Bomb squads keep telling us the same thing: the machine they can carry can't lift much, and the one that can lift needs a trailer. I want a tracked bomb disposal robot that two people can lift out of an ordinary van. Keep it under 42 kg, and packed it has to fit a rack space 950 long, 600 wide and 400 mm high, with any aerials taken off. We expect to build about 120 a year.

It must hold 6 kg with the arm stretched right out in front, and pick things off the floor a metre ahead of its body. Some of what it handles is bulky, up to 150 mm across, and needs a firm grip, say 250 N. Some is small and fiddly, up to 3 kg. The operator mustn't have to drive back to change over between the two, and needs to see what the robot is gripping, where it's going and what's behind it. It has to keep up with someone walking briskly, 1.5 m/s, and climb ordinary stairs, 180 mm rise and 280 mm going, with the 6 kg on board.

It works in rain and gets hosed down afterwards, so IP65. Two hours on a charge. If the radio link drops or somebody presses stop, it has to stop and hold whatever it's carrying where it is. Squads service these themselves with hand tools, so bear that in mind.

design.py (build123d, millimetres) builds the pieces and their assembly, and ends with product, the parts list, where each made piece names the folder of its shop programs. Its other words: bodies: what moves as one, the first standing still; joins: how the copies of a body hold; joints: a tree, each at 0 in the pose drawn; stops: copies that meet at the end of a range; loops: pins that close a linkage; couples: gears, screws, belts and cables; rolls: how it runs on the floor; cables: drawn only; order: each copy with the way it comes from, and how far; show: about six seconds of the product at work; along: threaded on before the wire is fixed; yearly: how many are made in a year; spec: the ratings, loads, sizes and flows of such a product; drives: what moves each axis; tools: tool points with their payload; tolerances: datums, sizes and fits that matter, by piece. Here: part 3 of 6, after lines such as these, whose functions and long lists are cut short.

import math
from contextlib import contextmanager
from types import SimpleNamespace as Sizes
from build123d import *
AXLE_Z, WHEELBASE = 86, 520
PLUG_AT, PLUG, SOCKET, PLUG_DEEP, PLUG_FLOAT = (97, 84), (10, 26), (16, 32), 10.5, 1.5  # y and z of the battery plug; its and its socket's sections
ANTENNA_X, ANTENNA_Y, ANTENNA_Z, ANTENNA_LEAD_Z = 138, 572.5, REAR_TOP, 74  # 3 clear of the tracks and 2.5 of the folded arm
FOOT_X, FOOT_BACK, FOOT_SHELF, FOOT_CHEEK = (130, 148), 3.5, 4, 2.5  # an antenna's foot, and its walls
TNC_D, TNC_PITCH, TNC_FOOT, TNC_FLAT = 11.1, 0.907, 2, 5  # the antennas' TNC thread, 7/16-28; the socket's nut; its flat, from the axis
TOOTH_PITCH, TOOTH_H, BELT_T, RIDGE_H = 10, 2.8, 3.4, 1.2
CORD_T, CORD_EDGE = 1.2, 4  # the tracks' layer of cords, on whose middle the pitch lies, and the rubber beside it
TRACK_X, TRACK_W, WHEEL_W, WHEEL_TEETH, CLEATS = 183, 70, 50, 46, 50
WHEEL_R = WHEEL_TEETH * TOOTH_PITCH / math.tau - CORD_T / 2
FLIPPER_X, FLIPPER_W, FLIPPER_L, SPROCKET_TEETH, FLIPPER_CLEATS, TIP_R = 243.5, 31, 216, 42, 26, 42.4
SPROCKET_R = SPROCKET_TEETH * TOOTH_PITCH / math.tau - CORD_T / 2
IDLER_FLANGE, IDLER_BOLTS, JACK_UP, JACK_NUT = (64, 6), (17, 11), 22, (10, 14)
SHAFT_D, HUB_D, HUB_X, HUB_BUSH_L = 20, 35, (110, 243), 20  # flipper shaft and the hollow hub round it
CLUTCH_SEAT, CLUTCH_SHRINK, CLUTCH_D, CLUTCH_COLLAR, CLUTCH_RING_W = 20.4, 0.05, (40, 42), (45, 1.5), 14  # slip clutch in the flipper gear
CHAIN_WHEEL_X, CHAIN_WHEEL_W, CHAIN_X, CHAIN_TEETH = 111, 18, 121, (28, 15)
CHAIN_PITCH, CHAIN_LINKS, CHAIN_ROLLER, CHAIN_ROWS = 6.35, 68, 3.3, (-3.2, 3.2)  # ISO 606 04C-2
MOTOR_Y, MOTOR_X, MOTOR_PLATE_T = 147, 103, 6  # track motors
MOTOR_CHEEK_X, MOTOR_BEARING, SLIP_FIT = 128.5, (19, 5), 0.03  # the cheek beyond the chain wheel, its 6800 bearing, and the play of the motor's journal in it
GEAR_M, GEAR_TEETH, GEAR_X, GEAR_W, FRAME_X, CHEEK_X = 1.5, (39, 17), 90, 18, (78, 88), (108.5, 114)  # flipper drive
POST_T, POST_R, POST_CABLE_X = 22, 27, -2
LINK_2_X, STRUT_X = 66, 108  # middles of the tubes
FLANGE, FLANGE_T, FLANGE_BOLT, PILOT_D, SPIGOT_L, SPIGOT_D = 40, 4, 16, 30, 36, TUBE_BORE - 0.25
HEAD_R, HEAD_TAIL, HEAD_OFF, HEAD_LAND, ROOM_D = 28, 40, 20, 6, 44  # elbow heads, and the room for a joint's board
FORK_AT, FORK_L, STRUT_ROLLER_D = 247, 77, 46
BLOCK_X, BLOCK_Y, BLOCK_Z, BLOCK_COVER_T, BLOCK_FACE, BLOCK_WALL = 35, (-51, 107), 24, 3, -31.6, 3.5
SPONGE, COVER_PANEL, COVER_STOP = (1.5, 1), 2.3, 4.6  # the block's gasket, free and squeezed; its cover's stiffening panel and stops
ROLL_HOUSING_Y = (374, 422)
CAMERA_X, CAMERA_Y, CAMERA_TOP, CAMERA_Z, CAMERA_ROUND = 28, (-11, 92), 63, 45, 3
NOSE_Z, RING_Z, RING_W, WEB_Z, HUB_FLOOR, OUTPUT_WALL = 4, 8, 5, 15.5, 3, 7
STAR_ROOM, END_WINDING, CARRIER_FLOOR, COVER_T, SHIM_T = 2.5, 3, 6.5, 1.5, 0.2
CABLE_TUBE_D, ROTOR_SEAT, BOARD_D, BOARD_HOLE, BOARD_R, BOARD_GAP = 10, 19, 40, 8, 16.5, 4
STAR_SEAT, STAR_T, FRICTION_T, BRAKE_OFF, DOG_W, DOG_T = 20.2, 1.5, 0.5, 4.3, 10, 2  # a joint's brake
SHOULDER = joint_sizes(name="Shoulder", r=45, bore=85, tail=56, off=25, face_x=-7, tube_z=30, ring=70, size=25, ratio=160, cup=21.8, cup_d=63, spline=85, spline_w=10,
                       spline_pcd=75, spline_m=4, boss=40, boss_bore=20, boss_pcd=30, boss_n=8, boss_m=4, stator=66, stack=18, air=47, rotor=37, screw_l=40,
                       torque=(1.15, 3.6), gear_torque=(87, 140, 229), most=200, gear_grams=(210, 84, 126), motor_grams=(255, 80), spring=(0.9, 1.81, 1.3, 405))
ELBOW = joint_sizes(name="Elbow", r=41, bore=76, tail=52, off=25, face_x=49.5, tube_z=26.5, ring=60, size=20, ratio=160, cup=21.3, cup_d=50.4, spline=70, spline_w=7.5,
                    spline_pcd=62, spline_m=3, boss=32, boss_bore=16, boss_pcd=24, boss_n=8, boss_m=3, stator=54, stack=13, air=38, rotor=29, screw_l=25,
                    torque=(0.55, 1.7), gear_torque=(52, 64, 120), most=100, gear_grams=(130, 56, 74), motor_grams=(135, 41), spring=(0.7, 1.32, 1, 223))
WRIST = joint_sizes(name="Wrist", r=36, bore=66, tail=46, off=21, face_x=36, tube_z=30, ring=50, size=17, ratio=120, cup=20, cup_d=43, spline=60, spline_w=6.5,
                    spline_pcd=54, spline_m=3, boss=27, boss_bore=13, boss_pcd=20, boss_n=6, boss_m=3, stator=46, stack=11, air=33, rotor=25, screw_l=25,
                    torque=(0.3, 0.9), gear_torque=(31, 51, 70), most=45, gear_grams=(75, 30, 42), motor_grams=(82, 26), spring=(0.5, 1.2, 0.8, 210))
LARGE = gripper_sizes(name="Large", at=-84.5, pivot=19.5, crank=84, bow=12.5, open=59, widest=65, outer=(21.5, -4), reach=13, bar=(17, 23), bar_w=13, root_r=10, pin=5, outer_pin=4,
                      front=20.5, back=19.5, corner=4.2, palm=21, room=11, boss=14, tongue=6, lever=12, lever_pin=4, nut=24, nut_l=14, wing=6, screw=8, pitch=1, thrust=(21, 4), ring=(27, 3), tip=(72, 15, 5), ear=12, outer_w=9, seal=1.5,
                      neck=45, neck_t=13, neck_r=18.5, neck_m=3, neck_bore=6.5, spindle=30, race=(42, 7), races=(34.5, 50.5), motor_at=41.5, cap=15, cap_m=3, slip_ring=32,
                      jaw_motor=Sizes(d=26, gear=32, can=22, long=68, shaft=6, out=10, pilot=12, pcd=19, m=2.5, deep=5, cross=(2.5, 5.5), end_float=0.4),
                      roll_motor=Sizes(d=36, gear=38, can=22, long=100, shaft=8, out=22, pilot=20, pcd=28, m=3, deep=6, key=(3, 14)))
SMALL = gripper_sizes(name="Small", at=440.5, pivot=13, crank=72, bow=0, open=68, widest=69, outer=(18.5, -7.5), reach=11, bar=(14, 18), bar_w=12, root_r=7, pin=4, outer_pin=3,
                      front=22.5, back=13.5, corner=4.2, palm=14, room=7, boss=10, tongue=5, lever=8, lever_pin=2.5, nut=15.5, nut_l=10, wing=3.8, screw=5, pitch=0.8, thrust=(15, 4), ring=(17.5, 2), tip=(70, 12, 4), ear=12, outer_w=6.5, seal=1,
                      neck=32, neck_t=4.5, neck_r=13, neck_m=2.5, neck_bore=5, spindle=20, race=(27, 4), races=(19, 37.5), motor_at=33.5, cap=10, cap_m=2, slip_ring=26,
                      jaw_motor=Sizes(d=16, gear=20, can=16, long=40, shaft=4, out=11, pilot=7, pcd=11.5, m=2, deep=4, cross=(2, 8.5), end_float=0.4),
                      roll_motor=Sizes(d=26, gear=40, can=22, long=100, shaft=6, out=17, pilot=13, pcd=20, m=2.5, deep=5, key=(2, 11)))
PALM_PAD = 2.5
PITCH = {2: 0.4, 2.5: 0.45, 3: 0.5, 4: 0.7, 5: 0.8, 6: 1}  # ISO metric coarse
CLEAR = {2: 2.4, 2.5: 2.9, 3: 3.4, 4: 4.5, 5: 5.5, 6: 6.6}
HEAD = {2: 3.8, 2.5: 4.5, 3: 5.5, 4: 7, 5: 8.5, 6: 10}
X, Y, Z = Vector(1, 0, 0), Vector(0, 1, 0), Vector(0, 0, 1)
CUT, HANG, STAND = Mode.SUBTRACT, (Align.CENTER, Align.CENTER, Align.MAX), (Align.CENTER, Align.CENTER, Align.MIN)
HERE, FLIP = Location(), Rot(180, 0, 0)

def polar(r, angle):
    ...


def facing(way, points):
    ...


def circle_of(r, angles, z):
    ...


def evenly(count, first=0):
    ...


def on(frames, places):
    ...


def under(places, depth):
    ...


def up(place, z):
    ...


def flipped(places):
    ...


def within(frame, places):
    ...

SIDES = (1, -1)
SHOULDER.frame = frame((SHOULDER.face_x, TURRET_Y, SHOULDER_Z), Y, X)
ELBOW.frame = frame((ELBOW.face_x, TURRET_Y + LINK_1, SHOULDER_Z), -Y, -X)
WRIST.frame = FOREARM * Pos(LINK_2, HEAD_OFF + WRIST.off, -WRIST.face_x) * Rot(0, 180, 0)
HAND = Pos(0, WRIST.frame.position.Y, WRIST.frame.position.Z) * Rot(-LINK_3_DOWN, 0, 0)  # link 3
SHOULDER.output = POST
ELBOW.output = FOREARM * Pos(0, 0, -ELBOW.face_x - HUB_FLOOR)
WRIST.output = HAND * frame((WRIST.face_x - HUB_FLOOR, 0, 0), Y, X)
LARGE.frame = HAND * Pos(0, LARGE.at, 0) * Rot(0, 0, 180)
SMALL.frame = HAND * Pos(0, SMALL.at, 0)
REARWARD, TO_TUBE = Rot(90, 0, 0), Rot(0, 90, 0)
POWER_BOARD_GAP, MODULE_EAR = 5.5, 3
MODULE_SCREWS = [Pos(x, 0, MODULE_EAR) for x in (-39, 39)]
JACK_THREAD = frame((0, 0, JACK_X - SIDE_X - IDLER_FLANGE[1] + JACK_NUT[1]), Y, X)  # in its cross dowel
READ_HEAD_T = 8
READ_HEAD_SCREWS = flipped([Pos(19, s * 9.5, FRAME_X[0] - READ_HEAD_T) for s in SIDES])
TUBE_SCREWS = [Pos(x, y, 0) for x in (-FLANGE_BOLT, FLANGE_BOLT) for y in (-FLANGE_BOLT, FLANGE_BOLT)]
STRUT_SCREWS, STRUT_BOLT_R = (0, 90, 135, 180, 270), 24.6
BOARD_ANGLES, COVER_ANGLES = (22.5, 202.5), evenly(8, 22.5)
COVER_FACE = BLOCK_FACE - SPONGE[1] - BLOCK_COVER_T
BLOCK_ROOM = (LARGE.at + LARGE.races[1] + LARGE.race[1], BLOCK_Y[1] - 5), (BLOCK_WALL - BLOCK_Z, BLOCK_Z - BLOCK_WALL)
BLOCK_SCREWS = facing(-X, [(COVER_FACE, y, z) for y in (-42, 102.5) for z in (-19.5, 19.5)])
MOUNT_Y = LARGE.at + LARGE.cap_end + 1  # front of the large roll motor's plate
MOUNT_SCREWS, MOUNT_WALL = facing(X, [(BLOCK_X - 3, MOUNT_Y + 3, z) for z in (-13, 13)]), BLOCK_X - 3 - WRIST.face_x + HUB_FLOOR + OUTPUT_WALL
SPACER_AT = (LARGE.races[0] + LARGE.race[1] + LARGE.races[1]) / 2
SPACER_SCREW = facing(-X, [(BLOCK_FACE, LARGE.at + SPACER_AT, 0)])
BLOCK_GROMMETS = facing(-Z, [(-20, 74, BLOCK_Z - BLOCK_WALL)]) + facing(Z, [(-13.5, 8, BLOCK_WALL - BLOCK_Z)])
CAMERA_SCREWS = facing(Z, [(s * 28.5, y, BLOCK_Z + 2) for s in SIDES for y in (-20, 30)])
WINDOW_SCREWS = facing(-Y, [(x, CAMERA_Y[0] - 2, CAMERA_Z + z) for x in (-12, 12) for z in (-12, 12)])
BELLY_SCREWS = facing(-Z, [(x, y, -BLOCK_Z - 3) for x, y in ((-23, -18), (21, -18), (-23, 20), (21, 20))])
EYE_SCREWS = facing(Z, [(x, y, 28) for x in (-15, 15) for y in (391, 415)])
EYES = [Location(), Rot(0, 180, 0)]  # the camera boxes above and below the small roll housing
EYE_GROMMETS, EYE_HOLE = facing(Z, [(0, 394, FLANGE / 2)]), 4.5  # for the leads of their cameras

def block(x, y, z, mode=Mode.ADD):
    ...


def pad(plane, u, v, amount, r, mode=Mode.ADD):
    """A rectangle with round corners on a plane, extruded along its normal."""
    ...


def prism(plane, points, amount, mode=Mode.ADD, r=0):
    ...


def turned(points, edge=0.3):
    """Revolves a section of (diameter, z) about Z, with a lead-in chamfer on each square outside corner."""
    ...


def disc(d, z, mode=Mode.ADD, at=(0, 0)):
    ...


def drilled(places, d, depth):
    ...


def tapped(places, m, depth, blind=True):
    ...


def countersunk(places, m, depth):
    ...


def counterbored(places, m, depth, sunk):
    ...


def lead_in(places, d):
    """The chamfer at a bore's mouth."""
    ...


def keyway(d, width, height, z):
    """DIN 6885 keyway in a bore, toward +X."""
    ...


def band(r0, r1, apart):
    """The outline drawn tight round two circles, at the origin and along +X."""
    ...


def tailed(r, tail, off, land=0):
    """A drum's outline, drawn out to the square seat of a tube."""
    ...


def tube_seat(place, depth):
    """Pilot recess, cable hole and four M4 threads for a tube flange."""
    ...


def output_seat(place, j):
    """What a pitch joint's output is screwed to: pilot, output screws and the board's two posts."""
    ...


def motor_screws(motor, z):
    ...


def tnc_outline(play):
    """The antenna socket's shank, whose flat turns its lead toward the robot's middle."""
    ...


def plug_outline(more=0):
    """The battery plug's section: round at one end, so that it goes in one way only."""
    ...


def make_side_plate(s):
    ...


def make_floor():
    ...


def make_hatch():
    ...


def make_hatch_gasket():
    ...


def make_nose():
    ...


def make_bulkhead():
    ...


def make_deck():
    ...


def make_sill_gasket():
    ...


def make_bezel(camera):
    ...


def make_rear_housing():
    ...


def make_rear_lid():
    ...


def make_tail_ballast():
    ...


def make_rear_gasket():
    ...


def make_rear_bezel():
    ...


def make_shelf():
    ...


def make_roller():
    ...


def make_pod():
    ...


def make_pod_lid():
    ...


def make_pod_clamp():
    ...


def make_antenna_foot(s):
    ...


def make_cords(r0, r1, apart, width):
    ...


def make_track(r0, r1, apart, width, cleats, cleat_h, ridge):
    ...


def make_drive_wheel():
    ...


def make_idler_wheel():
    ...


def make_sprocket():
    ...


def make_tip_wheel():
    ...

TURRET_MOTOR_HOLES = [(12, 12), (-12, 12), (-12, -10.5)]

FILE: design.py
def make_strut_head():
    seat = STRUT_X - LINK_2_X - FLANGE / 2
    with BuildPart() as head:
        extrude(tailed(HEAD_R, HEAD_TAIL, HEAD_OFF, HEAD_LAND), amount=FLANGE / 2, both=True)
        disc(2 * HEAD_R - 2, (0, seat))
        disc(ROOM_D - 0.05, (0, seat + 2))
        disc(40, (-FLANGE / 2, seat - 2), CUT)
        counterbored(flipped(circle_of(STRUT_BOLT_R, STRUT_SCREWS, -FLANGE / 2)), 2.5, 45, 23)
        tapped(flipped(circle_of(POST_R - 2.5, COVER_ANGLES, -FLANGE / 2)), 2, 5)
        tube_seat(Pos(HEAD_TAIL, HEAD_OFF, 0) * TO_TUBE, 6)
        pad(Plane.XZ.offset(-HEAD_R - 1), (4, 29), (-15, 15), -FLANGE, 3.2, CUT)
    return head.part

def make_fork():
    half = 18
    with BuildPart() as fork:  # z along the strut, y up
        with BuildSketch(Plane.YZ):
            with BuildLine():
                Polyline((-11, FORK_L), (-FLANGE / 2, 42), (-FLANGE / 2, 0), (FLANGE / 2, 0), (FLANGE / 2, 42), (11, FORK_L))
                ThreePointArc((11, FORK_L), (0, FORK_L + 10), (-11, FORK_L))
            make_face()
        extrude(amount=FLANGE / 2, both=True)
        pad(Plane.XZ.offset(-30), (-13.5, 13.5), (FORK_L - 26, FORK_L + 30), 60, 4.5, CUT)
        for s in SIDES:
            pad(Plane.YZ.offset(s * FLANGE / 2), (2 - half, half - 2), (13, 42), -s * 1.5, 2.2, CUT)
            prism(Plane.YZ.offset(s * FLANGE / 2), [(-15, 46), (15, 46), (8, FORK_L - 5), (-8, FORK_L - 5)], -s * 1.5, CUT, 2.2)
            pad(Plane.XZ.offset(s * FLANGE / 2), (4 - half, half - 4), (13, 38), -s * 1.5, 2.2, CUT)
        drilled(facing(X, [(FLANGE / 2, 0, FORK_L)]), 6, FLANGE)  # reamed
        tube_seat(FLIP, 40)
    return fork.part


def make_strut_roller():
    with BuildPart() as roller:
        turned([(6.1, 0), (STRUT_ROLLER_D - 6, 0), (STRUT_ROLLER_D, 3), (STRUT_ROLLER_D, 10.2), (STRUT_ROLLER_D - 6, 13.2), (6.1, 13.2)])
    return roller.part


def rib_pockets(plane, amount, first):
    """The triangulated pockets in the wrist block's cover."""
    shapes = [[(first, 3), (28, 20), (first, 20)], [(first, -3), (first, -20), (28, -20)], [(34, 20), (86, 3), (86, 20)], [(34, -20), (86, -20), (86, -3)]]
    for corners in shapes:
        prism(plane, corners, amount, CUT, 1.6)
    for z in ((2, 16), (-16, -2)):
        pad(plane, (89, 98), z, amount, 1.6, CUT)


def make_wrist_block():
    (front, back), inner = BLOCK_Y, WRIST.face_x - HUB_FLOOR - OUTPUT_WALL
    race, far = LARGE.race, LARGE.at + LARGE.races[1]
    with BuildPart() as body:
        block((BLOCK_FACE, BLOCK_X), BLOCK_Y, (-BLOCK_Z, BLOCK_Z))
        pad(Plane.YZ.offset(inner), *BLOCK_ROOM, -2 * BLOCK_X, 6.5, CUT)
        drilled(facing(X, [(BLOCK_X, 0, 0)]), WRIST.ring + 4, BLOCK_X - WRIST.face_x + HUB_FLOOR)
        output_seat(within(HAND, [WRIST.output])[0], WRIST)
        for z in ((2, 20), (-20, -2)):
            pad(Plane.YZ.offset(BLOCK_X), (50, 86), z, -3, 2.2, CUT)
            pad(Plane.YZ.offset(BLOCK_X), (89, 98), z, -3, 2.2, CUT)
            pad(Plane.YZ.offset(BLOCK_X), (-47, -31), z, -3, 2.2, CUT)
        drilled(facing(-Y, [(0, front, 0)]), race[0], far + race[1] - front)  # two 6806 bearings, H7
        drilled(facing(-Y, [(0, front, 0)]), race[0] - 4, far + race[1] + 6 - front)
        drilled(facing(-Y, [(s * x, front, t * z) for s in SIDES for t in SIDES for x, z in ((26, 10),)]), 5.5, 5)
        for s, edge in zip(SIDES, (BLOCK_X - 2, -BLOCK_FACE - 2)):  # pockets between the ribs of both ends
            pad(Plane.XZ.offset(-front), (s * 24, s * edge), (-5, 5), -3, 1.7, CUT)
            for t in SIDES:
                prism(Plane.XZ.offset(-front), [(s * 9, t * 22.5), (s * edge, t * 22.5), (s * edge, t * 14)], -3, CUT, 1.7)
                pad(Plane.XZ.offset(-back), (s * 22.5, s * edge), (t * 1.5, t * (12 if s > 0 else 22)), 2, 1.7, CUT)
        drilled(facing(Y, [(27.5, back, s * 17.5) for s in SIDES]), 5.5, 3)
        pad(Plane.XY.offset(BLOCK_Z), (-24, 24), (-43, -36), -1, 3.2, CUT)
        drilled(facing(Y, [(0, back, 0)]), PILOT_D, 6)
        lead_in(facing(Y, [(0, back, 0)]), PILOT_D)
        lead_in(facing(-Y, [(0, front, 0)]), race[0])
        tapped(on([Pos(0, back, 0) * Rot(-90, 0, 0)], TUBE_SCREWS), 4, 8, blind=False)
        tapped(under(BLOCK_SCREWS, BLOCK_COVER_T + SPONGE[1]), 2.5, 7)
        tapped(SPACER_SCREW, 4, 12, blind=False)
        countersunk(MOUNT_SCREWS, 3, MOUNT_WALL)
        tapped(under(CAMERA_SCREWS, 2) + under(BELLY_SCREWS, 3), 2.5, 5)
        drilled(BLOCK_GROMMETS, 6.5, 4)
    return body.part


def make_block_cover():
    outside, inside, ((front, back), (low, high)) = Plane.YZ.offset(COVER_FACE), COVER_FACE + BLOCK_COVER_T, BLOCK_ROOM
    with BuildPart() as cover:  # the screws draw it onto its four stops; the panel keeps its bow under 0.1, of the gasket's 0.5 of squeeze
        block((COVER_FACE, inside), BLOCK_Y, (-BLOCK_Z, BLOCK_Z))
        pad(Plane.YZ.offset(inside), (front + 0.3, back - 5), (low + 0.3, high - 0.3), COVER_PANEL, 6.2)
        with Locations(*under(BLOCK_SCREWS, BLOCK_COVER_T)):
            Cylinder(COVER_STOP / 2, SPONGE[1], align=HANG)
        rib_pockets(outside, 1.5, -30)
        prism(outside, [(-29, 0), (31, -17.5), (86, 0), (31, 17.5)], 1.5, CUT, 1.6)
        countersunk(BLOCK_SCREWS, 2.5, BLOCK_COVER_T + SPONGE[1])
    return cover.part


def make_block_gasket():
    with BuildPart() as gasket:  # closed-cell EPDM sponge, squeezed by a third
        block((BLOCK_FACE - SPONGE[0], BLOCK_FACE), BLOCK_Y, (-BLOCK_Z, BLOCK_Z))
        pad(Plane.YZ.offset(BLOCK_FACE), (BLOCK_ROOM[0][0], BLOCK_ROOM[0][1] - 4), BLOCK_ROOM[1], -SPONGE[0], 6.5, CUT)
        drilled(BLOCK_SCREWS, COVER_STOP + 0.1, 2 * BLOCK_COVER_T)
    return gasket.part


def make_roll_motor_plate():
    inner = WRIST.face_x - HUB_FLOOR - OUTPUT_WALL
    with BuildPart() as plate:
        block((-19, inner), (MOUNT_Y, MOUNT_Y + 6), (3.6 - BLOCK_Z, BLOCK_Z - 3.6))
        drilled(facing(-Y, [(0, MOUNT_Y, 0)]), LARGE.roll_motor.pilot + 0.1, 6)
        countersunk(on([Pos(0, MOUNT_Y, 0) * REARWARD], motor_screws(LARGE.roll_motor, 0)), 3, 6)
        tapped(under(MOUNT_SCREWS, MOUNT_WALL), 3, 8)
        drilled(facing(-Y, [(22, MOUNT_Y, 0)]), CLEAR[2.5], 6)
    return plate.part


def make_camera_box():
    (front, back), base = CAMERA_Y, BLOCK_Z + 2
    with BuildPart() as box:
        prism(Plane.YZ.offset(-CAMERA_X), [(front, base), (back, base), (back, CAMERA_TOP - 14), (back - 20, CAMERA_TOP), (front, CAMERA_TOP)], 2 * CAMERA_X)
        pad(Plane.XZ.offset(-front), (-CAMERA_X, CAMERA_X), (0, CAMERA_TOP), front - back, CAMERA_ROUND, Mode.INTERSECT)
        pad(Plane.XY.offset(BLOCK_Z), (-33, 33), (-30, 98), 2, 3)
        for k in range(5):  # cooling fins
            block((-33, -CAMERA_X), (41 + 9 * k, 45 + 9 * k), (base, base + 20))
        for s in SIDES:
            pad(Plane.XY.offset(base), (s * 23.5, s * 34), (24, 36), CAMERA_TOP, 4.2, CUT)
        pad(Plane.XY.offset(BLOCK_Z), (-20.5, 20.5), (front + 3, 66), CAMERA_TOP - 2 - BLOCK_Z, 4.2, CUT)
        pad(Plane.XY.offset(BLOCK_Z), (-24, 24), (50, back - 3), 23, 4.2, CUT)
        drilled(facing(-Y, [(0, front, CAMERA_Z)]), 22, 3)
        drilled(facing(Y, [(0, back, 38)]), 10.1, 3)
        drilled(under(WINDOW_SCREWS, 2), CLEAR[2], 3)
        drilled(facing(-Y, [(s * 24.5, front, CAMERA_Z + z) for s in SIDES for z in (-14.5, 14.5)]), 3, 3)  # for a sun hood
        drilled(CAMERA_SCREWS, CLEAR[2.5], 2)
    return box.part


def make_window_frame():
    with BuildPart() as bezel:
        with BuildSketch(Plane.XZ.offset(-CAMERA_Y[0])):
            with Locations((0, CAMERA_Z)):
                Circle(21)
                Rectangle(50, 33, mode=Mode.INTERSECT)
                Circle(12.05, mode=CUT)
        extrude(amount=2)
        countersunk(WINDOW_SCREWS, 2, 2)
    return bezel.part


def make_belly_box():
    with BuildPart() as box:
        pad(Plane.XY.offset(-BLOCK_Z), (-28, 26), (-24, 26), -3, 3)
        prism(Plane.YZ.offset(-19), [(-24, -BLOCK_Z), (-24, -56), (4, -56), (26, -38), (26, -BLOCK_Z)], 36)
        prism(Plane.YZ.offset(-17), [(-22, -BLOCK_Z), (-22, -54), (3, -54), (24, -37), (24, -BLOCK_Z)], 32, CUT)
        drilled(facing(-Y, [(0, -24, -42)]), 10.1, 2)
        drilled(BELLY_SCREWS, CLEAR[2.5], 3)
    return box.part


def make_roll_housing():
    (front, back), (race, width) = ROLL_HOUSING_Y, SMALL.race
    with BuildPart() as housing:
        pad(Plane.XZ.offset(-front), (-FLANGE / 2, FLANGE / 2), (-FLANGE / 2, FLANGE / 2), front - back, 2)
        drilled(facing(Y, [(0, back, 0)]), race - 2, back - front)
        drilled(facing(Y, [(0, back, 0)]), race, back - SMALL.at + SMALL.races[0] + width)  # two 6704 bearings, H7
        drilled(facing(-Y, [(0, front, 0)]), race, SMALL.at - SMALL.races[1] - front)
        drilled(facing(-Y, [(0, front, 0)]), PILOT_D, 2.5)
        lead_in(facing(-Y, [(0, front, 0)]), PILOT_D)
        lead_in(facing(Y, [(0, back, 0)]), race)
        tapped(on([Pos(0, front, 0) * REARWARD], TUBE_SCREWS), 4, 7)
        for s in SIDES:
            for y in ((380, 404), (408, 419)):
                pad(Plane.YZ.offset(s * FLANGE / 2), y, (-12, 12), -s * 3, 2.2, CUT)
        tapped(on(EYES, under(EYE_SCREWS, 8)), 2, 5)
        drilled(on(EYES, EYE_GROMMETS), EYE_HOLE, 8)
    return housing.part


def make_eye_box():
    with BuildPart() as box:
        prism(Plane.YZ.offset(-19), [(382, 20), (420, 20), (420, 40), (387, 40)], 38)
        fillet(box.edges().filter_by(Axis.X, reverse=True).filter_by(Axis.Y, reverse=True), 2)
        block((-11, 11), (389, 418), (20, 38), CUT)
        drilled(facing(Y, [(0, 420, 29.5)]), 10.1, 2)
        drilled(facing(Y, [(s * 9, 420, 31) for s in SIDES]), 2.5, 1)
        counterbored(under(EYE_SCREWS, -12), 2, 20, 12)
    return box.part


# ---- Grippers: large and small are one design in two sizes
def neck_screws(g, z):
    return circle_of(g.neck_r, (25, 155, 205, 335), z)


def palm_screws(g):
    return facing(Y, [(x * (g.nut / 2 + 2), g.front + 2, z * (g.nut / 2 - 0.5)) for x in SIDES for z in SIDES])


def root_screws(g):
    return [(0, -4), (0, 4)] if g.boss > 12 else [(0, 0)]


def make_gripper_body(g):
    high, ear = g.bar[0] - 0.2, (g.pivot + g.outer[0], g.outer[1])
    with BuildPart() as body:
        with BuildSketch() as outline:
            half = [(g.neck / 2, -g.back), (ear[0], ear[1] - 4.5), (ear[0] + 2.3, ear[1] + 3.9), (g.pivot + g.boss / 2, g.boss / 2 + 3), (g.palm, g.front - 4), (g.palm, g.front)]
            Polygon(*half, *[(-x, y) for x, y in half[::-1]], align=None)
            fillet([v for v in outline.vertices() if g.boss / 2 + 2 < v.Y < g.front - 2], 5.2)
            with Locations(ear, (-ear[0], ear[1])):
                Circle(4.5)
        extrude(amount=high, both=True)
        pad(Plane.YZ.offset(-50), (-g.window, g.window), (-g.room, g.room), 100, g.corner, CUT)  # for the levers
        for s in SIDES:
            block((s * (g.pivot + g.boss / 2 + 2), s * 50), (-g.back, g.front), (-g.room, g.room), CUT)
        drilled(facing(Y, [(0, g.front, 0)]), g.nut, g.front + g.stroke + g.nut_l / 2)  # guides the nut
        drilled(facing(-Y, [(0, -g.back, 0)]), g.screw + 0.1, g.back)
        drilled(facing(-Y, [(0, -g.back, 0)]), g.screw + 1.6 * g.seal, 1.3 * g.seal)  # O-ring's groove, closed by the thrust washer
        drilled([Pos(s * g.pivot, 0, high) for s in SIDES], g.boss + 2, 2 * high)  # reamed for the bushes
        drilled([Pos(s * ear[0], ear[1], high) for s in SIDES], g.outer_pin, 2 * high)  # reamed
        tapped(on([REARWARD], neck_screws(g, g.back)), g.neck_m, g.back - g.window + g.corner, blind=False)
        tapped(under(palm_screws(g), 2), 2, 5)
    return body.part


def make_palm(g):
    with BuildPart() as palm:  # its plug is the nut's stop at full opening
        pad(Plane.XZ.offset(-g.front), (-g.nut / 2 - 5, g.nut / 2 + 5), (-g.nut / 2 - 2.5, g.nut / 2 + 2.5), -2, 2)
        with Locations(*facing(Y, [(0, g.front, 0)])):
            Cylinder(g.screw / 2 + 2, g.front - g.stroke - g.nut_l / 2, align=HANG)
        half = g.nut / 2 - 1.5
        pad(Plane.XZ.offset(-g.front - 2), (-half, half), (-half, half), -PALM_PAD, 1.5)
        drilled(facing(Y, [(s * (half - 2.5), g.front + 2 + PALM_PAD, t * (half - 2.5)) for s in SIDES for t in SIDES]), 1.6, PALM_PAD)
        countersunk(palm_screws(g), 2, 2)
    return palm.part


def make_jaw_nut(g):
    keel = g.pivot - g.lever - 0.8 * g.lever_pin - 0.5
    with BuildPart() as nut:
        disc(g.nut - 0.06, (-g.nut_l / 2, g.nut_l / 2))
        for s in SIDES:
            for t in SIDES:
                block((s * keel, s * g.nut), (t * g.wing, t * g.nut), (-g.nut_l, g.nut_l), CUT)
            with BuildSketch(Plane.XZ):
                with Locations((s * (g.pivot - g.lever + 4.9), 0)):
                    SlotCenterToCenter(10, g.lever_pin + 0.05)
            extrude(amount=g.nut, both=True, mode=CUT)
        disc(g.screw, (-g.nut_l, g.nut_l), CUT)
    return nut.part


def make_jaw_screw(g):
    collar, shaft = g.back + g.thrust[1], g.jaw_motor.shaft
    end, hub = g.cross_at + 2.3, shaft + 4
    with BuildPart() as screw:
        turned([(0, 0.3 - g.stroke - g.nut_l / 2), (g.screw, 0.3 - g.stroke - g.nut_l / 2), (g.screw, collar), (g.thrust[0], collar), (g.thrust[0], collar + shaft / 2), (hub, collar + shaft / 2), (hub, end),
                (shaft + 0.02, end), (shaft + 0.02, g.motor_at - g.jaw_motor.out - 0.5), (0, g.motor_at - g.jaw_motor.out - 0.5)], 0.2)
        drilled(facing(X, [(hub / 2, 0, g.cross_at)]), g.jaw_motor.cross[0], hub)  # reamed
    return screw.part


def make_thrust_ring(g):
    with BuildPart() as ring:  # behind the screw's collar: takes the push of opening, and of knocks on the fingers, into the spindle
        turned([(g.jaw_motor.shaft + 4.3, 0), (g.ring[0] - 0.04, 0), (g.ring[0] - 0.04, g.ring[1]), (g.jaw_motor.shaft + 4.3, g.ring[1])], 0)
    return ring.part


def make_lever(g):
    high, r = g.room - 0.1, g.boss / 2 + 0.2
    with BuildPart() as lever:
        extrude(band(r, 0.8 * g.lever_pin, g.lever), amount=high, both=True)
        block((r - 1.2, 2 * g.lever), (-r, r), (-g.wing - 0.2, g.wing + 0.2), CUT)
        for s in SIDES:
            block((-g.tongue / 2, g.tongue / 2), (-r - 1, r + 1), (s * (high - 2), s * high), CUT)
        tapped([Pos(x, y, high) for x, y in root_screws(g)], 3, 2 * high, blind=False)
        drilled([Pos(g.lever, 0, high)], g.lever_pin, 2 * high)  # reamed
    return lever.part


def bowed(g, width):
    with BuildSketch() as outline:
        if g.bow:
            SlotArc(Edge.make_three_point_arc((0, 0), (g.crank / 2, -g.bow), (g.crank, 0)), width)
        else:
            SlotCenterPoint((g.crank / 2, 0), (0, 0), width)
    return outline.sketch


def make_finger_bar(g, lower=False):
    low, high = g.bar
    with BuildPart() as bar:
        with Locations((0, 0, low)):
            add(extrude(bowed(g, g.bar_w), amount=high - low, mode=Mode.PRIVATE))
        with BuildSketch(Plane.XY.offset(high)) as pockets:  # lightening pockets between the eyes
            add(bowed(g, g.bar_w - 4.5))
            Circle(g.root_r + 2, mode=CUT)
            with Locations((g.crank / 2, -g.bow), (g.crank, 0)):
                Circle(g.pin + 1, mode=CUT)
            fillet(pockets.vertices(), 1.6)
        extrude(amount=-2, mode=CUT)
        disc(2 * g.root_r, g.bar)
        disc(g.boss - 0.05, (g.room - 2, low))
        with Locations(Rot(0, 0, g.mid + 90)):  # the tongue that the lever turns
            for s in SIDES:
                block((s * (g.tongue / 2 - 0.02), s * g.boss), (-g.boss, g.boss), (0, g.room - 0.1), CUT)
            counterbored([Pos(x, y, high) for x, y in root_screws(g)], 3, high, 3.2)
        drilled([Pos(g.crank / 2, -g.bow, high), Pos(g.crank, 0, high)], g.pin, high - low)  # reamed
        if lower:
            mirror(about=Plane.XY, mode=Mode.REPLACE)
    return bar.part


def make_outer_bar(g):
    with BuildPart() as bar:
        extrude(bowed(g, g.outer_w), amount=6, both=True)
        disc(g.outer_pin + 3.5, (0.15 - g.room, g.room - 0.15))
        if g.bow:
            for u in ((10, g.crank / 2 - 3), (g.crank / 2 + 3, g.crank - 10)):
                pad(Plane.XZ.offset(-10), u, (-2.7, 2.7), 40, 2.6, CUT)
        else:
            pad(Plane.XZ.offset(g.outer_w / 2), (7, g.crank - 7), (-3.5, 3.5), -3, 3.4, CUT)
        drilled([Pos(u, 0, g.room) for u in (0, g.crank)], g.outer_pin + 0.05, 2 * g.room)  # reamed
    return bar.part


def make_finger_tip(g):
    (length, high, thick), (x, y), r = g.tip, g.outer, g.pin / 2 + 3
    inner = 5.5 - g.reach
    with BuildPart() as tip:
        prism(Plane.XY.offset(-high), [(inner, 0), (inner + thick, 0), (inner + thick, length), (inner, length)], 2 * high, r=1)
        prism(Plane.XY.offset(-g.ear), [(inner, 0), (-1, -r + 0.1), (x - 0.6, y - 3.95), (x + 2.6, y + 3), (inner + thick, 22), (inner, 22)], 2 * g.ear)
        prism(Plane.XY.offset(-high), [(inner + 1, 0), polar(r - 0.05, 60), (inner + thick, 1.45 * r), (inner + 1, 1.45 * r)], 2 * high)
        disc(8, (-g.ear, g.ear), at=g.outer)
        block((r + 3, x + 10), (-20, 30), (-6.15, 6.15), CUT)
        disc(2 * r, (0.15 - g.bar[0], g.bar[0] - 0.15))
        drilled([Pos(0, 0, g.bar[0])], g.pin + 0.05, 2 * g.bar[0])  # reamed
        drilled([Pos(x, y, g.ear)], g.outer_pin, 2 * g.ear)  # reamed
        drilled(facing(X, [(inner + thick, length - 22, 0)]), 3.4, thick)  # for tools
    return tip.part


def make_grip_pad(g):
    length, high = g.tip[0] - 14, 2 * g.tip[1] - 1
    with BuildPart() as rubber:
        with BuildSketch():
            RectangleRounded(length, high, 1.5)
        extrude(amount=2.5, taper=2)
        with Locations((0, 0, 2.5)):
            with GridLocations(8, 7, 7, round(high / 7.5)):
                Cone(3.1, 1.2, 3, align=STAND)
    return rubber.part


def make_back_pad():
    with BuildPart() as rubber:
        with BuildSketch():
            RectangleRounded(44, 28, 1.5)
        extrude(amount=4.5, taper=2)
        with BuildSketch(Plane.XY.offset(4.5)):
            with GridLocations(0, 5.5, 1, 5):
                Rectangle(42, 3.6)
        extrude(amount=2.5, taper=15)
    return rubber.part


def make_roll_spindle(g):
    flange, clip, motor = g.back + g.neck_t, g.races[1] + g.race[1], g.jaw_motor
    recess = motor.pcd + HEAD[motor.m] + 0.5
    with BuildPart() as spindle:  # the jaw motor lies inside it
        turned([(g.ring[0], g.back), (g.neck, g.back), (g.neck, flange), (g.spindle + 3, flange), (g.spindle + 3, g.races[0]), (g.spindle, g.races[0]), (g.spindle, clip), (g.spindle - 1, clip),
                (g.spindle - 1, clip + 1), (g.spindle, clip + 1), (g.spindle, g.spindle_end), (motor.d + 0.2, g.spindle_end), (motor.d + 0.2, g.motor_at), (0, g.motor_at),
                (0, g.motor_at - 3), (recess, g.motor_at - 3), (recess, g.ring_at + g.ring[1]), (g.ring[0], g.ring_at + g.ring[1])], 0.2)
        disc(motor.pilot + 0.1, (g.back, g.motor_at), CUT)
        for d, floor in ((CLEAR[g.neck_m], g.back), (g.neck_bore, g.neck_seat)):
            drilled(neck_screws(g, g.races[0]), d, g.races[0] - floor)
        drilled(facing(X, [(g.spindle / 2, 0, g.cross_at)]), 2.8, g.spindle)  # for the cross pin and its drift
        drilled(motor_screws(motor, g.motor_at), CLEAR[motor.m], 3)
        drilled([facing(X * s, [(s * g.spindle / 2, 0, g.spindle_end - 4)])[0] for s in SIDES], 2, 3)  # reamed
    return spindle.part


def make_bearing_spacer():
    outside, width = LARGE.race
    with BuildPart() as spacer:  # a set screw in its hole keeps bearings and gripper from being pulled out
        turned([(outside - 3.5, LARGE.races[0] + width), (outside - 0.05, LARGE.races[0] + width), (outside - 0.05, LARGE.races[1]), (outside - 3.5, LARGE.races[1])])
        drilled(facing(X, [(outside / 2, 0, SPACER_AT)]), 4.2, 3)
    return spacer.part


def make_spindle_cap(g):
    plug, shaft, key = g.jaw_motor.d + 0.17, g.roll_motor.shaft, g.roll_motor.key[0]
    with BuildPart() as cap:  # carries the slip ring, and takes the roll motor's shaft
        turned([(shaft + 0.02, g.spindle_end - 8), (plug, g.spindle_end - 8), (plug, g.spindle_end), (g.cap, g.spindle_end), (g.cap, g.cap_end), (shaft + 0.02, g.cap_end)], 0.2)
        keyway(shaft, key + 0.03, 0.4 * key + 0.2, (g.spindle_end - 8, g.cap_end))
        drilled([facing(Y * s, [(0, s * plug / 2, g.spindle_end - 4)])[0] for s in SIDES], 2, plug / 2)  # reamed
        tapped(facing(Y, [(0, g.cap / 2, g.cap_end - 3)]), g.cap_m, g.cap / 2, blind=False)
        drilled([Pos(-g.cap / 2 - 1.5, 0, g.spindle_end)], 2.2, 8)  # for the sleeve of the jaw motor's leads
    return cap.part


def make_screw(kind, m, length):
    with BuildPart() as screw:
        shank, dome = [(0, -length), (0.8 * m, -length), (m, 0.1 * m - length)], 10.5 if m == 6 else 1.9 * m
        head, top = {"ISO4762": ([(m, 0), (HEAD[m], 0), (HEAD[m], 0.9 * m), (HEAD[m] - 0.2 * m, m)], m),
                     "ISO7380": ([(m, 0), (dome, 0), (dome, 0.1 * m), (0.85 * dome, 0.33 * m), (0.42 * dome, 0.55 * m)], 0.55 * m),
                     "ISO10642": ([(m, -0.62 * m), (2.24 * m, 0)], 0),
                     "Plastics": ([(m, -0.62 * m), (2.24 * m, 0)], 0),
                     "ISO4026": ([(m, 0)], 0)}[kind]
        turned(shank + head + [(0, top)], 0)
        with BuildSketch(Plane.XY.offset(top)):
            RegularPolygon({"ISO4762": 0.4, "ISO4026": 0.25}.get(kind, 0.31) * m, 6, major_radius=False)
        extrude(amount=-0.42 * m, mode=CUT)
    return screw.part


def make_roller_screw():
    with BuildPart() as screw:
        turned([(0, -7), (4, -7), (4, 0), (5, 0), (5, 5), (8.5, 5), (8.5, 6.8), (0, 6.8)], 0.2)
        with BuildSketch(Plane.XY.offset(6.8)):
            RegularPolygon(1.25, 6, major_radius=False)
        extrude(amount=-2, mode=CUT)
    return screw.part


def make_ring(bore, outside, width, edge=0.2):
    with BuildPart() as ring:
        turned([(bore, 0), (outside, 0), (outside, width), (bore, width)], edge)
    return ring.part


def make_race(bore, outside, width, outer):
    # One ring of a bearing; the balls or rollers are drawn as a ridge on the inner one
    mean, ridge, mid = (bore + outside) / 2, min((outside - bore) / 8, width / 4), width / 2
    bore, outside = bore - (0.012 if bore > 10 else 0.008), outside + 0.012  # a light press on shaft and housing
    track = [(mean, 0), (mean, mid - ridge), (mean + 2 * ridge, mid), (mean, mid + ridge), (mean, width)]
    with BuildPart() as ring:
        if outer:
            turned([(d + 0.1, z) for d, z in track] + [(outside - 0.5, width), (outside, width - 0.25), (outside, 0.25), (outside - 0.5, 0)], 0)
        else:
            turned(track + [(bore + 0.5, width), (bore, width - 0.25), (bore, 0.25), (bore + 0.5, 0)], 0)
    return ring.part


def make_retaining_ring(bore, outside):
    with BuildPart() as ring:
        turned([(bore, 0), (outside, 0), (outside, 0.95), (bore, 0.95)], 0)
        block((0, outside), (-0.75, 0.75), (0, 1), CUT)
    return ring.part


def make_shaft_seal(shaft, outside, width):
    with BuildPart() as seal:
        turned([(outside, 0), (outside, width), (outside - 2, width), (outside - 2, 0.8), (shaft + 2, 0.8), (shaft + 1.4, width - 0.5), (shaft, width - 1), (shaft + 0.8, 0)], 0)
    return seal.part


def make_flanged_bush(length):
    with BuildPart() as bush:
        turned([(SHAFT_D + 0.05, -length), (22.4, -length), (23.06, 0.6 - length), (23.06, 0), (30, 0), (30, 1.5), (SHAFT_D + 0.05, 1.5)], 0)
    return bush.part


def make_o_ring(bore, cord):
    with BuildPart() as ring:
        Torus((bore + cord) / 2, cord / 2)
    return ring.part


def make_shim(bore, outside, pcd, holes, m):
    with BuildPart() as shim:
        disc(outside, (0, SHIM_T))
        disc(bore, (0, SHIM_T), CUT)
        drilled(circle_of(pcd / 2, evenly(holes), SHIM_T), CLEAR[m], SHIM_T)
    return shim.part


def make_key(form, width, height, length):
    with BuildPart() as key:
        with BuildSketch(Plane.YZ):
            if form == "A":
                SlotOverall(length, width, rotation=90)
            else:
                Rectangle(width, length)
        extrude(amount=height)
    return key.part


def make_pin(d, length):
    with BuildPart() as pin:
        turned([(0, 0), (d, 0), (d, length), (0, length)], 0.1 * d)
    return pin.part


CHAIN_R = [CHAIN_PITCH / 2 / math.sin(math.pi / teeth) for teeth in CHAIN_TEETH]
CHAIN_LEAN = math.degrees(math.asin((CHAIN_R[0] - CHAIN_R[1]) / MOTOR_Y))
CHAIN_RUN = MOTOR_Y * math.cos(math.radians(CHAIN_LEAN)) / CHAIN_PITCH  # pitches from wheel to wheel
CHAIN_SET_SCREW = facing(Y, [(0, 0, 2.7)])[0]


def chain_pins():
    """Clockwise from the top of the hub's wheel, which turns about the origin; the motor's lies along +X."""
    wrap, pins = CHAIN_TEETH[1] * (0.5 - CHAIN_LEAN / 180), []
    for k in range(CHAIN_LINKS):
        if k < CHAIN_RUN:
            wheel, turn, on_by = 0, 90 - CHAIN_LEAN, k
        elif k < CHAIN_RUN + wrap:
            wheel, turn, on_by = 1, 90 - CHAIN_LEAN - (k - CHAIN_RUN) * 360 / CHAIN_TEETH[1], 0
        elif k < 2 * CHAIN_RUN + wrap:
            wheel, turn, on_by = 1, CHAIN_LEAN - 90, k - CHAIN_RUN - wrap
        else:
            wheel, turn, on_by = 0, 90 - CHAIN_LEAN + (CHAIN_LINKS - k) * 360 / CHAIN_TEETH[0], 0
        pins.append(Pos(wheel * MOTOR_Y, 0) * Rot(0, 0, turn) * Pos(CHAIN_R[wheel], -on_by * CHAIN_PITCH))
    return pins


def make_chain():
    large, small = CHAIN_R
    with BuildPart() as chain:  # its plates are drawn as three unbroken bands
        for z, thick in ((-6.4, 1.65), (-1.65, 3.3), (4.75, 1.65)):
            extrude(Pos(0, 0, z) * (band(large + 3, small + 3, MOTOR_Y) - band(large - 3, small - 3, MOTOR_Y)), amount=thick, dir=Z)
        with Locations(*chain_pins()):
            Cylinder(CHAIN_ROLLER / 2, 12)
    return chain.part


def make_chain_wheel(wheel, shaft):
    r, teeth, bore = CHAIN_R[wheel], CHAIN_TEETH[wheel], shaft + 0.03
    width = CHAIN_WHEEL_W - wheel
    seat, first = CHAIN_ROLLER / 2 + 0.04, 270 - CHAIN_LEAN + wheel * CHAIN_RUN * 360 / teeth
    with BuildPart() as sprocket:
        for row in CHAIN_ROWS:
            with BuildSketch(Plane.XY.offset(CHAIN_X - CHAIN_WHEEL_X + row)):
                Circle(r + 1.6)
                with PolarLocations(r, teeth, first):
                    Circle(seat, mode=CUT)
                    Polygon((-0.7, -1.5), (2, -2.9), (2, 2.9), (-0.7, 1.5), align=None, mode=CUT)
            extrude(amount=1.35, both=True)
        disc(2 * math.floor(r - 3.8), (0, width))
        disc(bore, (0, CHAIN_WHEEL_W), CUT)
        keyway(bore, *((6, 2.1) if shaft > 20 else (3, 1.4)), (0, CHAIN_WHEEL_W))
        drilled([up(CHAIN_SET_SCREW, r)], 4, r - shaft / 2 + 1)
    return sprocket.part


def make_gearmotor(motor):
    with BuildPart() as case:
        turned([(0, -motor.long), (motor.can - 3, -motor.long), (motor.can - 3, 8 - motor.long), (motor.can - 0.2, 8 - motor.long), (motor.can - 0.2, -motor.gear), (motor.d, -motor.gear), (motor.d, 0),
                (motor.pilot, 0), (motor.pilot, 2), (motor.shaft + 0.1, 2), (motor.shaft + 0.1, -5), (motor.shaft + 2.1, -5), (motor.shaft + 2.1, -8), (0, -8)], 0.05)
        if motor.deep:
            drilled(motor_screws(motor, 0), motor.m, motor.deep)
        else:
            pad(Plane.XY, (-15.5, 15.5), (-13.5, 15.5), -3, 2)
            disc(motor.shaft + 0.1, (-8, 0), CUT)
            disc(motor.pilot - 5, (1, 2), CUT)
            for x, y in TURRET_MOTOR_HOLES:
                disc(6, (-motor.long, -3), CUT, (-x, y))
                disc(CLEAR[3], (-3, 0), CUT, (-x, y))
    return case.part


def make_gearmotor_shaft(motor):
    end = motor.out + getattr(motor, "journal", 0)
    tip = [(motor.shaft, motor.out), (motor.shaft - SLIP_FIT, motor.out), (motor.shaft - SLIP_FIT, end)] if end > motor.out else [(motor.shaft, end)]
    with BuildPart() as shaft:
        turned([(0, -7.9), (motor.shaft + 2, -7.9), (motor.shaft + 2, -5.1), (motor.shaft, -5.1), *tip, (0, end)])
        if hasattr(motor, "key"):
            width, length = motor.key
            block((0, motor.shaft / 2 + 0.4 * width), (-width / 2, width / 2), (motor.out - 1 - length, motor.out - 1))
        elif hasattr(motor, "end_float"):  # a slot, so that the pin passes torque and no thrust
            with BuildSketch(Plane.YZ):
                with Locations((0, motor.cross[1])):
                    SlotCenterToCenter(2 * motor.end_float, motor.cross[0] + 0.03, rotation=90)
            extrude(amount=motor.shaft, both=True, mode=CUT)
        else:
            drilled(facing(X, [(motor.shaft / 2, 0, motor.cross[1])]), motor.cross[0] + 0.03, motor.shaft)
    return shaft.part


def make_circular_spline(j):
    with BuildPart() as ring:  # the fine teeth are drawn as smooth faces
        turned([(j.cup_d + 0.3, j.cup), (j.spline, j.cup), (j.spline, j.spline_top), (j.cup_d + 0.3, j.spline_top)], 0.5)
        drilled(circle_of(j.spline_pcd / 2, evenly(16), j.spline_top), CLEAR[j.spline_m], j.spline_w)
    return ring.part


def make_flexspline(j):
    d = j.cup_d
    with BuildPart() as cup:
        turned([(j.boss_bore, 0), (j.boss, 0), (j.boss, 1), (d - 4, 1), (d - 0.6, 2.7), (d - 0.6, j.cup - 1), (d, j.cup), (d, j.spline_top), (d - 1.8, j.spline_top), (d - 1.8, 3), (d - 4.6, 1.6),
                (j.boss, 1.6), (j.boss, 4.5), (j.boss_bore, 4.5)], 0)
        drilled(circle_of(j.boss_pcd / 2, evenly(j.boss_n), 4.5), CLEAR[j.boss_m], 4.5)
    return cup.part


def make_wave_generator(j):
    d, top = j.cup_d - 2.1, j.spline_top - 0.3
    with BuildPart() as plug:
        turned([(ROTOR_SEAT + 0.04, j.cup), (d, j.cup), (d, top), (d - 4, top), (d - 4, top - 2), (d - 11, top - 2), (d - 11, top), (j.flange, top), (j.flange, j.spline_top), (ROTOR_SEAT + 0.04, j.spline_top)], 0)
    return plug.part


def make_stator(j):
    low, high = END_WINDING, END_WINDING + j.stack
    with BuildPart() as stator:
        turned([(j.air + 1, 0), (j.stator - 3, 0), (j.stator - 3, low), (j.stator, low), (j.stator, high), (j.stator - 3, high), (j.stator - 3, j.stator_l), (j.air + 1, j.stator_l),
                (j.air + 1, high), (j.air, high), (j.air, low), (j.air + 1, low)], 0)
    return stator.part


def make_brake_coil():
    with BuildPart() as coil:
        turned([(3.05, 0), (8, 0), (8, 15), (0, 15), (0, 10), (3.05, 10)], 0.2)
    return coil.part


def make_brake_pin():
    with BuildPart() as pin:  # drawn pulled in, as it is while the joint is powered
        turned([(0, -DOG_T), (3.02, -DOG_T), (3.02, 0), (3, 0), (3, 9), (0, 9)], 0.1)
    return pin.part


def make_disc_spring(j):
    (thick, _, high, _), bore = j.spring, STAR_SEAT + 0.2
    with BuildPart() as spring:  # as fitted
        turned([(bore, high), (bore, high - thick), (j.flange, 0), (j.flange, thick)], 0)
    return spring.part

def make_clutch_ring():
    (inner, outer), strip = CLUTCH_D, 0.6
    with BuildPart() as ring:  # a split band with 24 waves, as fitted; they stand 0.3 higher when free
        disc(inner + 2 * strip, (0, CLUTCH_RING_W))
        with Locations((0, 0, CLUTCH_RING_W / 2)):
            with PolarLocations(outer / 2, 24, 7.5):
                Box(1.5, 2.5, CLUTCH_RING_W - 2)
        disc(outer + 0.04, (0, CLUTCH_RING_W), Mode.INTERSECT)
        disc(inner, (0, CLUTCH_RING_W), CUT)
        block((0, outer), (-0.75, 0.75), (0, CLUTCH_RING_W), CUT)
    return ring.part


def make_read_head():
    with BuildPart() as head:
        pad(Plane.XY.offset(FRAME_X[0]), (14.5, 23), (-13, 13), -READ_HEAD_T, 1.5)
        drilled(READ_HEAD_SCREWS, CLEAR[2.5], READ_HEAD_T)
    return head.part


def make_module(length, width, height):
    with BuildPart() as module:  # a potted unit on a base plate with two ears
        pad(Plane.XY, (-43, 43), (-width / 2, width / 2), MODULE_EAR, 3)
        pad(Plane.XY, (-length / 2, length / 2), (-width / 2, width / 2), height, 2)
        for k in range(-3, 4):
            block((8 * k - 2, 8 * k + 2), (-width / 2, width / 2), (height - 2, height), CUT)
        drilled(MODULE_SCREWS, CLEAR[3], MODULE_EAR)
    return module.part


def make_driver():
    with BuildPart() as driver:  # its keyed sockets face forward, low down, and are outside once the hatch is lowered by 15
        add(make_module(68, 24, 40))
        for x in range(-26, 27, 13):
            pad(Plane.XZ.offset(12), (x - 5.5, x + 5.5), (5, 13), 6, 1)
    return driver.part


def make_brick(length, width, height):
    with BuildPart() as brick:
        pad(Plane.XY, (-length / 2, length / 2), (-width / 2, width / 2), height, min(length, width) / 8)
    return brick.part


def make_board_camera():
    with BuildPart() as camera:
        pad(Plane.XY, (-6.4, 6.4), (-8, 8), -4, 1.5)
        turned([(0, 0), (10, 0), (10, 4.4), (7, 4.4), (7, 3.8), (0, 4.3)], 0)
    return camera.part


def make_zoom_camera():
    with BuildPart() as camera:
        pad(Plane.XY, (-16, 16), (-15.5, 15.5), -62, 2)
        drilled([Pos(x, y, 0) for x in (-12, 12) for y in (-12, 12)], 2, 6)
        disc(19, (-2, 0), CUT)
    return camera.part


def make_lamp():
    with BuildPart() as lamp:
        pad(Plane.XY, (-12, 12), (-8, 8), 2.3, 4)
        pad(Plane.XY, (-15, 15), (-9.5, 9.5), -3, 2)
    return lamp.part


def make_battery():
    with BuildPart() as pack:  # 6 in series, 3 side by side, in a sleeve
        pad(Plane.YZ, (0, 120), (0, 57), 66.5, 9)
    return pack.part


def make_slip_ring(g, stator):
    with BuildPart() as ring:
        if stator:
            turned([(g.cap + 6.1, 1.5), (g.slip_ring - 0.1, 1.5), (g.slip_ring - 0.1, 11.5), (g.cap + 6.1, 11.5)])
            if g is LARGE:  # its ear, against turning
                block((-25, -14), (-3, 3), (5, 11.5))
                block((-25, -19), (-3, 3), (5, 19.5))
                drilled([Pos(-22, 0, 19.5)], 2.5, 8)
        else:
            turned([(g.cap + 0.05, 1.5), (g.cap + 6, 1.5), (g.cap + 6, 11.5), (g.cap + 0.05, 11.5)])
    return ring.part


def make_grommet(cable, hole, length):
    with BuildPart() as grommet:
        turned([(cable + 0.1, -length), (hole - 0.05, -length), (hole - 0.05, 0), (hole + 2, 0), (hole + 2, 1), (cable + 0.1, 1)], 0)
    return grommet.part


def make_panel_nut(d, flats, height):
    with BuildPart() as nut:
        with BuildSketch():
            RegularPolygon(flats / 2, 6, major_radius=False)
            Circle(d / 2, mode=CUT)
        extrude(amount=height)
    return nut.part


def make_washer(m):
    return make_ring(m + 0.3, 2 * m, 1, 0)


def make_cross_dowel():
    d, length = JACK_NUT
    with BuildPart() as nut:
        turned([(0, 0), (d + 0.03, 0), (d + 0.03, length), (0, length)], 0.4)
        drilled([up(JACK_THREAD, d)], 4, 2 * d)
    return nut.part


def contacts(more, z, mode):
    """The battery plug's two power and two signal poles."""
    for d, places in ((4, [(0, -6.5), (0, 6.5)]), (1.2, [(-2, 0), (2, 0)])):
        for place in places:
            disc(d + more, z, mode, place)


def make_battery_socket():
    with BuildPart() as socket:
        pad(Plane.XY, *[(0.05 - size / 2, size / 2 - 0.05) for size in SOCKET], -14, 4.2)
        extrude(plug_outline(0.1), amount=-PLUG_DEEP - 0.2, mode=CUT)
        contacts(0, (-PLUG_DEEP - 0.2, -3), Mode.ADD)
    return socket.part


def make_battery_plug():
    with BuildPart() as plug:
        with Locations((0, 0, -PLUG_DEEP)):
            add(extrude(plug_outline(), amount=PLUG_DEEP + 8, mode=Mode.PRIVATE))
        chamfer(plug.edges().group_by(Axis.Z)[0], 1)
        contacts(0.05, (-PLUG_DEEP, -2), CUT)
    return plug.part


def make_plug_sleeve(outside, inside, length):
    with BuildPart() as sleeve:
        extrude(plug_outline(outside) - plug_outline(inside), amount=length)
    return sleeve.part


def make_socket_cap():
    with BuildPart() as cap:
        extrude(plug_outline(0.2), amount=-2.5)
        pad(Plane.XY, *[(0.5 - size / 2, size / 2 - 0.5) for size in SOCKET], 1.5, 4)
    return cap.part


def make_lathe_part(points):
    with BuildPart() as piece:
        turned(points, 0)
    return piece.part


def make_antenna_socket():
    entry = ANTENNA_LEAD_Z - ANTENNA_Z
    with BuildPart() as socket:  # it comes with its lead crimped on, and goes into the foot from below
        turned([(0, entry - 4.5), (8, entry - 4.5), (8, -FOOT_SHELF - 2), (13, -FOOT_SHELF - 2), (13, -FOOT_SHELF), (0, -FOOT_SHELF)], 0)
        extrude(tnc_outline(0), amount=-FOOT_SHELF)
        turned([(0, 0), (TNC_D, 0), (TNC_D, 11), (8, 11), (8, 6), (4.7, 6), (4.7, 10), (1.4, 10), (1.4, 5), (0, 5)], 0)
        block((TNC_FLAT, TNC_D), (-TNC_D, TNC_D), (0, 11), CUT)
        with Locations(*facing(X, [(0, 0, entry)])):
            Cylinder(2, 9, align=STAND)
    return socket.part


TNC_PLUG = [(0, 7), (1.35, 7), (1.35, 11.2), (TNC_D, 11.2), (TNC_D, TNC_FOOT), (15, TNC_FOOT), (15, 15)]
THICK_ANTENNA = TNC_PLUG + [(14, 16), (14, 125), (17, 127), (17, 135), (13, 137), (13, 287), (17, 288), (17, 334), (13, 335), (12, 425), (6, 447), (6, 483), (3, 485), (0, 485)]
THIN_ANTENNA = TNC_PLUG + [(11, 17), (11, 61), (15, 63), (15, 71), (11, 73), (11, 119), (5, 119), (5, 218), (3.6, 219), (3.6, 421), (4.6, 422), (4.6, 428), (0, 428)]
STOP_BUTTON = [(0, -28), (16, -28), (16, 0), (20, 0), (20, 2), (12, 2), (12, 5), (22, 6), (22, 9), (0, 11)]
STOP_SOCKET = [(0, -28), (16, -28), (16, 0), (20, 0), (20, 2), (12, 2), (12, 10), (0, 10)]
TETHER_SOCKET = [(0, -14), (12, -14), (12, 0), (17, 0), (17, 2), (12, 2), (12, 8), (9, 8), (9, 2), (0, 2)]
POWER_SWITCH = [(0, -20), (12, -20), (12, 0), (14, 0), (14, 1.5), (9, 1.5), (9, 1), (0, 1)]
HEAT_SET_INSERT = [(4, -8), (5, -8), (5, 0), (4, 0)]
CHARGE_SOCKET = [(0, -6), (8, -6), (8, 0), (10, 0), (10, 1.5), (5.6, 1.5), (5.6, -4), (0, -4)]


# ---- Parts list
KINDS, PIECES = {}, {}
GREY, DARK, BLACK = "#b8b8b8 paint", "#646464 paint", "#2c2c2c plastic"
ALUMINIUM, SHEET, STEEL, BRONZE, NYLON, RUBBER = "aluminium 6061-T6", "aluminium 5052-H32", "steel C45", "phosphor bronze", "PA12", "rubber EPDM"
HARD_ALUMINIUM, HARD_STAINLESS, ALLOY_STEEL = "aluminium 7075-T6", "stainless steel 420", "alloy steel 42CrMo4"  # the steels from bar that is sold quenched and tempered


def made(name, material, finish, make, *sizes, **more):
    KINDS[name] = make, sizes
    PIECES[name] = {"folder": name.lower().replace(" ", "_"), "material": material, "finish": finish, **more}


def bought(name, sold_as, material, finish, grams, make, *sizes, **more):
    KINDS[name] = make, sizes
    PIECES[name] = {"bought": sold_as, "material": material, "finish": finish, "grams": grams, **more}


def standard(name, sold_as, make, *sizes):
    KINDS[name], PIECES[name] = (make, sizes), {"bought": sold_as}
    return name


def xyz(v):
    return [round(c, 4) for c in Vector(v)]


def thread(male, d, pitch, place, start, end):
    return {"male": male, "d": d, "pitch": pitch, "from": xyz((place * Pos(0, 0, start)).position), "to": xyz((place * Pos(0, 0, end)).position)}


def bearing(name, sold_as, bore, outside, width, grams):
    for ring, share in (("outer", 0.6), ("inner", 0.4)):
        bought(f"{name} {ring} ring", f"{sold_as}, {bore} x {outside} x {width}", "bearing steel", "ground steel", round(share * grams, 1), make_race, bore, outside, width, ring == "outer")


def gearmotor(name, motor, sold_as, grams):
    holes = [thread(False, motor.m, PITCH[motor.m], place, 0, -motor.deep) for place in motor_screws(motor, 0) if motor.deep]
    shaft = round(0.006 * motor.shaft ** 2 * (motor.out + 8), 1)
    bought(name, sold_as, "steel", "black steel", round(grams - shaft), make_gearmotor, motor, threads=holes)
    bought(f"{name} shaft", sold_as, "steel", "bright steel", shaft, make_gearmotor_shaft, motor)


def retaining_ring(name, bore, outside):
    bought(name, f"spiral retaining ring {bore:g} x {outside:g} x 1", "spring steel", "blackened steel", round((outside ** 2 - bore ** 2) / 170, 1), make_retaining_ring, bore, outside, flexible=True)


def shaft_seal(name, shaft, outside, width):
    bought(name, f"rotary shaft seal {shaft} x {outside} x {width}, NBR", "rubber NBR", "#909090 rubber", round(outside / 12), make_shaft_seal, shaft, outside, width)


def thrust_bearing(name, sold_as, bore, outside, width):
    for washer, hole in (("housing", bore + 0.2), ("shaft", bore + 0.03)):
        grams = round((outside ** 2 - bore ** 2) * width / 400, 1)
        bought(f"{name} {washer} washer", f"{sold_as} {bore} x {outside} x {width}", "bearing steel", "ground steel", grams, make_ring, hole, outside, width / 2 - 0.02)


def wrapped_bush(name, bore, length):
    bought(name, f"wrapped composite bush {bore} x {bore + 2} x {length}", "steel, PTFE lined", "bronze", round(bore * length / 40, 1), make_ring, bore + 0.02, bore + 2.05, length)


def shim(name, bore, outside, *holes):
    bought(name, f"diamond-coated friction shim {bore:g} x {outside:g} x {SHIM_T}", "steel", "nickel", round((outside ** 2 - bore ** 2) / 850, 1), make_shim, bore, outside, *holes)


SIDE_NAMES, JOINTS_3, GRIPPERS = ("Left", "Right"), (SHOULDER, ELBOW, WRIST), (LARGE, SMALL)
for side, s in zip(SIDE_NAMES, SIDES):
    made(f"{side} side plate", ALUMINIUM, DARK, make_side_plate, s)
    made(f"{side} antenna foot", ALUMINIUM, "#303030 paint", make_antenna_foot, s)
made("Floor", "stainless steel 304", "#505050 paint", make_floor)
made("Driver hatch", SHEET, "#505050 paint", make_hatch)
made("Hatch gasket", RUBBER, "black rubber", make_hatch_gasket)
made("Nose", ALUMINIUM, GREY, make_nose)
made("Bulkhead", ALUMINIUM, GREY, make_bulkhead)
made("Deck", ALUMINIUM, GREY, make_deck)
made("Sill gasket", RUBBER, "black rubber", make_sill_gasket)
made("Camera bezel", ALUMINIUM, GREY, make_bezel, True)
made("Lamp bezel", ALUMINIUM, GREY, make_bezel, False)
made("Rear housing", STEEL, GREY, make_rear_housing)  # the tail is of steel, against the arm's overturning moment
made("Rear lid", "stainless steel 304", GREY, make_rear_lid)
made("Tail ballast", STEEL, GREY, make_tail_ballast)
made("Rear gasket", RUBBER, "black rubber", make_rear_gasket)
made("Rear bezel", ALUMINIUM, GREY, make_rear_bezel)
made("Shelf", ALUMINIUM, GREY, make_shelf)
made("Track roller", "acetal (POM)", "#b8b8b8 plastic", make_roller)
made("Battery pod", NYLON, "#a8a8a8 plastic", make_pod)
made("Pod lid", SHEET, GREY, make_pod_lid)
made("Pod clamp", ALUMINIUM, DARK, make_pod_clamp)
for name, loop, *tread in (("Main track", (WHEEL_R, WHEEL_R, WHEELBASE, TRACK_W), CLEATS, 10, 5), ("Flipper track", (SPROCKET_R, TIP_R, FLIPPER_L, FLIPPER_W), FLIPPER_CLEATS, 7, 3)):
    made(name, RUBBER, "#303030 rubber", make_track, *loop, *tread)
    length, width = 3 * tread[0] * TOOTH_PITCH, loop[-1] - 2 * CORD_EDGE
    bought(f"{name} cords", f"endless aramid cord band {length} x {width} x {CORD_T}, nylon faced, dipped for bonding", "aramid fabric", "#303030 rubber", round(length * width * CORD_T * 0.0012), make_cords, *loop)
made("Drive wheel", "PA6-GF30", BLACK, make_drive_wheel)
made("Idler wheel", "PA6-GF30", BLACK, make_idler_wheel)
made("Flipper sprocket", "PA6-GF30", BLACK, make_sprocket)
made("Tip wheel", "PA6-GF30", BLACK, make_tip_wheel)
